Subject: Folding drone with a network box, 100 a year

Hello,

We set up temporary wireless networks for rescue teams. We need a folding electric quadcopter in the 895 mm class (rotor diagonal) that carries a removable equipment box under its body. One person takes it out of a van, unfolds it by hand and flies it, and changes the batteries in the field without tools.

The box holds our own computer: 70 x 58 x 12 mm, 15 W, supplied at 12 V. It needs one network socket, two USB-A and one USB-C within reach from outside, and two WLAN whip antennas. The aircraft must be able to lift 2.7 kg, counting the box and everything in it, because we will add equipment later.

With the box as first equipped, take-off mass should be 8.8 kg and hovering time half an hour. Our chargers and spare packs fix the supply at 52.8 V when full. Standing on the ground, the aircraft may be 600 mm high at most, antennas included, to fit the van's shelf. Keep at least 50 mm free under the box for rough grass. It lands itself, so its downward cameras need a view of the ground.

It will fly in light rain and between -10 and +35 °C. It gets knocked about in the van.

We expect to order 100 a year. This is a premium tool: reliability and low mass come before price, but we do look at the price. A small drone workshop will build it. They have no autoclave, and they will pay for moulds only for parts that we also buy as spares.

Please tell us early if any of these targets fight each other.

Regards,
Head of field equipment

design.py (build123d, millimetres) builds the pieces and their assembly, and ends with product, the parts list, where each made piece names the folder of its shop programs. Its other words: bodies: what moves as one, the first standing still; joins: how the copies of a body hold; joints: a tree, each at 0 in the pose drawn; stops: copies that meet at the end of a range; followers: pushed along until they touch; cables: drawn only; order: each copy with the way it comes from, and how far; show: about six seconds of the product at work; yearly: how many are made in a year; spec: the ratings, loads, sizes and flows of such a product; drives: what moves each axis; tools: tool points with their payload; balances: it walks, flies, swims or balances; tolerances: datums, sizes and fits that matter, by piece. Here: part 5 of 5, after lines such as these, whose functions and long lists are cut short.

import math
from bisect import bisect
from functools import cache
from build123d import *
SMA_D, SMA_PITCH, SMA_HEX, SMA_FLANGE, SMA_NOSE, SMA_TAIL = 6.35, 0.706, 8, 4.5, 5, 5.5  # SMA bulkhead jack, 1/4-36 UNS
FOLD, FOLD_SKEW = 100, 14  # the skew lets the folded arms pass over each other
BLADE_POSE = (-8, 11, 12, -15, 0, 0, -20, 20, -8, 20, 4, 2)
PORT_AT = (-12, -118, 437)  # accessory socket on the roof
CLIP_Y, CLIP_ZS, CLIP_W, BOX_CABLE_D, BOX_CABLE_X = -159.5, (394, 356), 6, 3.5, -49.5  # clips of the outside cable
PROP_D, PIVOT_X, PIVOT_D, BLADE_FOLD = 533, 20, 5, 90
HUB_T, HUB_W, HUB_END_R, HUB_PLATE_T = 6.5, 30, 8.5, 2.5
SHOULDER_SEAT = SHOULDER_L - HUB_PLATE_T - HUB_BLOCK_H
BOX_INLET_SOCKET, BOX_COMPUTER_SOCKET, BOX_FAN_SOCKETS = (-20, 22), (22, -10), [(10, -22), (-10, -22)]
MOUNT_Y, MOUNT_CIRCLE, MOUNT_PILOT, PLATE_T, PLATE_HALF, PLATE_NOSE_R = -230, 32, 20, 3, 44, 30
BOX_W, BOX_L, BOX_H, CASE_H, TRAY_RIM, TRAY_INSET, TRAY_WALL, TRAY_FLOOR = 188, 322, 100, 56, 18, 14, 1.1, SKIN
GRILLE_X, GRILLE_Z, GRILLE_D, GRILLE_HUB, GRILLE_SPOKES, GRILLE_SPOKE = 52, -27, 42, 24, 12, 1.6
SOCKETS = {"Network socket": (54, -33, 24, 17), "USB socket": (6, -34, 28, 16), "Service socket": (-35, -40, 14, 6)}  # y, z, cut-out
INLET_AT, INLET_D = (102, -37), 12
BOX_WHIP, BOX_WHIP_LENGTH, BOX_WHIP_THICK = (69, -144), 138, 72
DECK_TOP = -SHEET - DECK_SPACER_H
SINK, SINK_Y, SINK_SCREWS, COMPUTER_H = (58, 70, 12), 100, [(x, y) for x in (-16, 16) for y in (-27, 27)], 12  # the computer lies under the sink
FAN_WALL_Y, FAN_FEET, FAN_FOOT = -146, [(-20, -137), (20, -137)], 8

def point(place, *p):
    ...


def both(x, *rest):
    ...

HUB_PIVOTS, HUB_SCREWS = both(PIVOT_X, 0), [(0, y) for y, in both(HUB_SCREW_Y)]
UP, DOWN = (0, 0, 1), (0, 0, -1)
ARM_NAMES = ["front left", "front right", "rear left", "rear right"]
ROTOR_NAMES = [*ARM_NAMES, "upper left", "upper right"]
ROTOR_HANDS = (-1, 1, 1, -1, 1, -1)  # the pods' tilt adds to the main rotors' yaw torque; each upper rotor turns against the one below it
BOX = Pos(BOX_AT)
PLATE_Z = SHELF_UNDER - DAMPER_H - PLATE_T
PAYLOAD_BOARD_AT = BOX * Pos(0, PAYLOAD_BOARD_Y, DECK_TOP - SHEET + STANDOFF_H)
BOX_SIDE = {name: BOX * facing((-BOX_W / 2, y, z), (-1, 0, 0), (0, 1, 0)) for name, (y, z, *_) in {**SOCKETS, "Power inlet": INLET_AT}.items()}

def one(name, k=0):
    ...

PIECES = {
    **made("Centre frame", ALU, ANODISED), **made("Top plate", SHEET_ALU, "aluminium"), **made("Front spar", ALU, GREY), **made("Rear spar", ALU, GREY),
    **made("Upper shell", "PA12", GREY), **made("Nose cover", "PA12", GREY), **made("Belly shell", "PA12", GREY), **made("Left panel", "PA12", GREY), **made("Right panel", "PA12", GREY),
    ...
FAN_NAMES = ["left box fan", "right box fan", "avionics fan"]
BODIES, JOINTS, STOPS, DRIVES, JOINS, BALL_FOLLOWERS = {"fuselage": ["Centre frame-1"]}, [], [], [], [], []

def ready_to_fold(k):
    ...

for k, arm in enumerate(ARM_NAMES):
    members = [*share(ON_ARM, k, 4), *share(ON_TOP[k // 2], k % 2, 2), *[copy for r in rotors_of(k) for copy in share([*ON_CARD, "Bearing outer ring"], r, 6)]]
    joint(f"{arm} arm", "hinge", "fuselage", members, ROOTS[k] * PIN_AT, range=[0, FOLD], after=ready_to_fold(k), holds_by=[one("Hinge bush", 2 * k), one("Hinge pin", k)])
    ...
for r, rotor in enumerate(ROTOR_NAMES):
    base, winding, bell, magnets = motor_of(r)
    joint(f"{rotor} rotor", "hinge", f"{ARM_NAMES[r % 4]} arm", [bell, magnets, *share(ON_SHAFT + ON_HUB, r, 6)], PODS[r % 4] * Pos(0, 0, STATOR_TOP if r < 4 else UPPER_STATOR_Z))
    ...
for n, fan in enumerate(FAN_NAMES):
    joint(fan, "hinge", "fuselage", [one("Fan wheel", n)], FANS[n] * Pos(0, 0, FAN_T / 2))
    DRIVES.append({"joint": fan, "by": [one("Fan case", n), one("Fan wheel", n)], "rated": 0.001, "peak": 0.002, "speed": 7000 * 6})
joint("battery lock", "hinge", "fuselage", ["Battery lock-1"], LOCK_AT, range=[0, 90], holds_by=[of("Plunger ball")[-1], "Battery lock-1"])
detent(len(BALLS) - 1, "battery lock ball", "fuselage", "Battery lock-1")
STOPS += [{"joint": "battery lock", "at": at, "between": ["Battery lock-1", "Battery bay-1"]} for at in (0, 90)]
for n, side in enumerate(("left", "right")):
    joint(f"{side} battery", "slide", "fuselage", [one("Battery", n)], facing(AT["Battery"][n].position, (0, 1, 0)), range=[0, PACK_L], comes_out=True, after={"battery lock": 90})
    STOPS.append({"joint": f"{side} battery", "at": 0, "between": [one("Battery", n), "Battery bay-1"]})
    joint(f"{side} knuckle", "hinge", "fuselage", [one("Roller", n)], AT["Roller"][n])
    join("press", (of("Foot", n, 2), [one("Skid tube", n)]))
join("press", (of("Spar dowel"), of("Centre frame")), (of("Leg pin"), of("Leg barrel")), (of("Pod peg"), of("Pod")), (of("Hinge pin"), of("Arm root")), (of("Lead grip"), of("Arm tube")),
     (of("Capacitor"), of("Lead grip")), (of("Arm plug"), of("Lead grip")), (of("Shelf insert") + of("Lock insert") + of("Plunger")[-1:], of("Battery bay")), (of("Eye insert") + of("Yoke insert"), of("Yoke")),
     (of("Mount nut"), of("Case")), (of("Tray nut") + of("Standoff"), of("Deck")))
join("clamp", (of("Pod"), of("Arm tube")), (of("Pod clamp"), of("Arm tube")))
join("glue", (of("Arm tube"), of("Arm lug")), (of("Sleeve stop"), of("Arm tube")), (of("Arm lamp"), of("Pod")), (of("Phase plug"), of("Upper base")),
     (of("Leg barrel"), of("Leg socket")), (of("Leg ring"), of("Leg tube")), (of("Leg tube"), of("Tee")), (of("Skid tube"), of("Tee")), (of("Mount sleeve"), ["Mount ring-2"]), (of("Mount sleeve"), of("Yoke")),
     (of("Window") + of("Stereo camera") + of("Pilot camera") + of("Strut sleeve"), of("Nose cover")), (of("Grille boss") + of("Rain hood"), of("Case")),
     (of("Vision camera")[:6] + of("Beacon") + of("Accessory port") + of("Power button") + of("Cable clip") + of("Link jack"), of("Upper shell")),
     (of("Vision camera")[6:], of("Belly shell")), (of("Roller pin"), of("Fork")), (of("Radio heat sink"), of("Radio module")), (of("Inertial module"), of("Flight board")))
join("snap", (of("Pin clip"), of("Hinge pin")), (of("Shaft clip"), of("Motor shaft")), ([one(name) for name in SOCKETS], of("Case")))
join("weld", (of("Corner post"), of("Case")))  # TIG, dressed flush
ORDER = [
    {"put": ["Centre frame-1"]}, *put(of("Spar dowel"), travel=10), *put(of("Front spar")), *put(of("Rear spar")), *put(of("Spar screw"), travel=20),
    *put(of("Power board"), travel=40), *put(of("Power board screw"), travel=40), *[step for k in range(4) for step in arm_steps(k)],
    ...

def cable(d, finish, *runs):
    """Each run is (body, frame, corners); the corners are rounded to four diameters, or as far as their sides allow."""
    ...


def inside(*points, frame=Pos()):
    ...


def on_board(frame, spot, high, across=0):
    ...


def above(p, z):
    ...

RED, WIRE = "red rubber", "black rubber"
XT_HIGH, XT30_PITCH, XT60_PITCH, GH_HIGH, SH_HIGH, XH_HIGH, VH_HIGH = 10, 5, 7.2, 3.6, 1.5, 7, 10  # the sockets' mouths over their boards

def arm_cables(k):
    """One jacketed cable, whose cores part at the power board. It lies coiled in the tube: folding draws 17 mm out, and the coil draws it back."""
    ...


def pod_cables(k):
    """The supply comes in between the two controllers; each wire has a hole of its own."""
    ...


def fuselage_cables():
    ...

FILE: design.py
def box_cables():
    x, y, z = PORT_AT
    plug, inlet = point(BOX_SIDE["Power inlet"], 0, 0, 22), on_board(BOX.inverse() * PAYLOAD_BOARD_AT, BOX_INLET_SOCKET, XH_HIGH)
    cables = [cable(BOX_CABLE_D, WIRE, inside((x - 4.6, y - 4.6, z + 2.5), (-36, -141, 434), *[(BOX_CABLE_X, *p) for p in ((CLIP_Y, 408), (CLIP_Y, 345), (-171, 321))], (-52, -176, 262),
                                            (-62, -188, 236), (-120, -200, 214), (-149, -180, 199), (-141, *plug[1:]), plug)),
              cable(3, WIRE, inside((10 - BOX_W / 2, *INLET_AT), (-62, *INLET_AT), (-62, 20, -20), above(inlet, -18), inlet, frame=BOX))]
    for (x,), spot in zip(both(GRILLE_X), BOX_FAN_SOCKETS):
        socket = on_board(BOX.inverse() * PAYLOAD_BOARD_AT, spot, XH_HIGH)
        cables.append(cable(1.6, WIRE, inside(socket, above(socket, -24), (x, -120, GRILLE_Z), (x, FAN_WALL_Y, GRILLE_Z), frame=BOX)))
    level, (side, front) = DECK_TOP + COMPUTER_H / 2, (-SINK[0] / 2, SINK_Y - SINK[1] / 2)
    supply, back = on_board(BOX.inverse() * PAYLOAD_BOARD_AT, BOX_COMPUTER_SOCKET, XH_HIGH), {name: (20 - BOX_W / 2, y, z) for name, (y, z, *_) in SOCKETS.items()}
    runs = [(2.4, supply, above(supply, -20), (supply[0], 30, level), (supply[0], front, level)),
            (2, (10 - BOX_W / 2, INLET_AT[0] + 3, INLET_AT[1]), (-55, INLET_AT[0] + 3, level), (side, INLET_AT[0] + 3, level)),
            (3, back["Network socket"], (-55, *back["Network socket"][1:]), (-48, 80, level), (side, 80, level)),
            *[(2.4, back[name], (x, *back[name][1:]), (x, 45, level), (x, front, level)) for name, x in (("USB socket", -18), ("Service socket", -8))],
            *[(1.8, (x, y + SMA_D / 2, 1.2 - SMA_TAIL), (x, y + 40, 1.2 - SMA_TAIL), (x / 6, 20, level + 4), (x / 6, front, level + 4)) for x, y in both(*BOX_WHIP)]]
    return cables + [cable(d, WIRE, inside(*run, frame=BOX)) for d, *run in runs]


# Rails: 52.8 V, 100 A from the two packs (4 mm leads to the power board). Each has its own cut-out, blocks current from the other, and reports on the CAN bus; on one pack the flight board limits the thrust.
# From it: each arm behind its own fuse (25 A), 24 V behind 4 A, and 12 V behind 3 A. The flight board makes its own 3.3 V, each speed controller its own 12 V and 3.3 V.
# Each main motor (16 A peak): the speed controller in its pod, three phase leads; supply and CAN bus come by the arm's cable and the plug in the tube's end, beside the capacitor.
# Flight board: 12 V, CAN and pack voltage by one cable; it reads the inertial module, and feeds radio module (1.25 A), avionics fan (0.25 A) and beacon (0.5 A), each behind its own fuse.
# Cameras: one lead each to the radio module; link whips: one coaxial lead each. No encoders or brakes: the controllers read the motors' back voltage.
# The power button works both packs' own switches through their sockets, and so cuts the drives; in flight the bus stops them.
# Box: 24 V and Ethernet from the accessory port, whose data lead goes to the radio module, by the outside cable. The payload board fuses it (2 A) and feeds the computer and both fans with 12 V.
# The computer has a lead to the inlet and to each of the three sockets, and a coaxial lead from its WLAN to each whip. The box holds no other transmitter
CABLES = [*fuselage_cables(), *[lead for k in range(4) for lead in arm_cables(k) + pod_cables(k)], *box_cables()]

SPIN_UP = {**{f"{name} rotor": 1080 * hand for name, hand in zip(ROTOR_NAMES, ROTOR_HANDS)}, **{fan: 1080 for fan in FAN_NAMES}}
STRAIGHT = {f"{ROTOR_NAMES[n // 2]} blade {n % 2 + 1}": -pose for n, pose in enumerate(BLADE_POSE) if pose}
STOW = {name: value + SPIN_UP.get(name, 0) for k in range(4) for name, value in ready_to_fold(k).items()}
PIVOT_FIT = {"size": "H7", "position": 0.03}  # both shoulder screws pass the plate and seat in the hub
TOLERANCES = {name: {"datums": [[PIVOT_X / 2, 0, 0], [register, 0, z]], "features": [{"at": [*p, z], "d": PIVOT_D, **PIVOT_FIT} for p in HUB_PIVOTS]}
              for name, register, z in (("Hub", 0, HUB_T - SHOULDER_SEAT / 2), ("Hub plate", PIVOT_X, HUB_PLATE_T / 2))}
product = {
    "name": "Folding quadcopter with payload box",
    "yearly": 100,
    "pieces": PIECES, "bodies": BODIES, "joins": JOINS, "joints": JOINTS, "stops": STOPS, "followers": BALL_FOLLOWERS, "drives": DRIVES, "cables": CABLES, "order": ORDER,
    "balances": True, "tolerances": TOLERANCES,
    "tools": [{"on": "Damper plate-1", "at": [0, MOUNT_Y, PLATE_Z], "payload_kg": 2.7}],
    "show": [{"move": STRAIGHT, "seconds": 0.3}, {"move": SPIN_UP, "seconds": 2.5, "steady": True},
             {"move": {name: value for name, value in STOW.items() if "blade" not in name}, "seconds": 1},
             {"move": {name: value for name, value in STOW.items() if "blade" in name}, "seconds": 1},
             {"move": {f"{arm} arm": FOLD for arm in ARM_NAMES[:2]}, "seconds": 1},
             {"move": {f"{arm} arm": FOLD - 10 for arm in ARM_NAMES[2:]}, "seconds": 1}],  # the last degrees want the box's cable unplugged
    "spec": {"grams": 8800, "volts": 52.8, "run_hours": 0.5, "loads": [{"on": one("Pod", k), "newtons": thrust, "way": list(UP)} for k, thrust in ((0, 71), (2, 44))]},  # the full thrust of each pod's rotors in still air
}
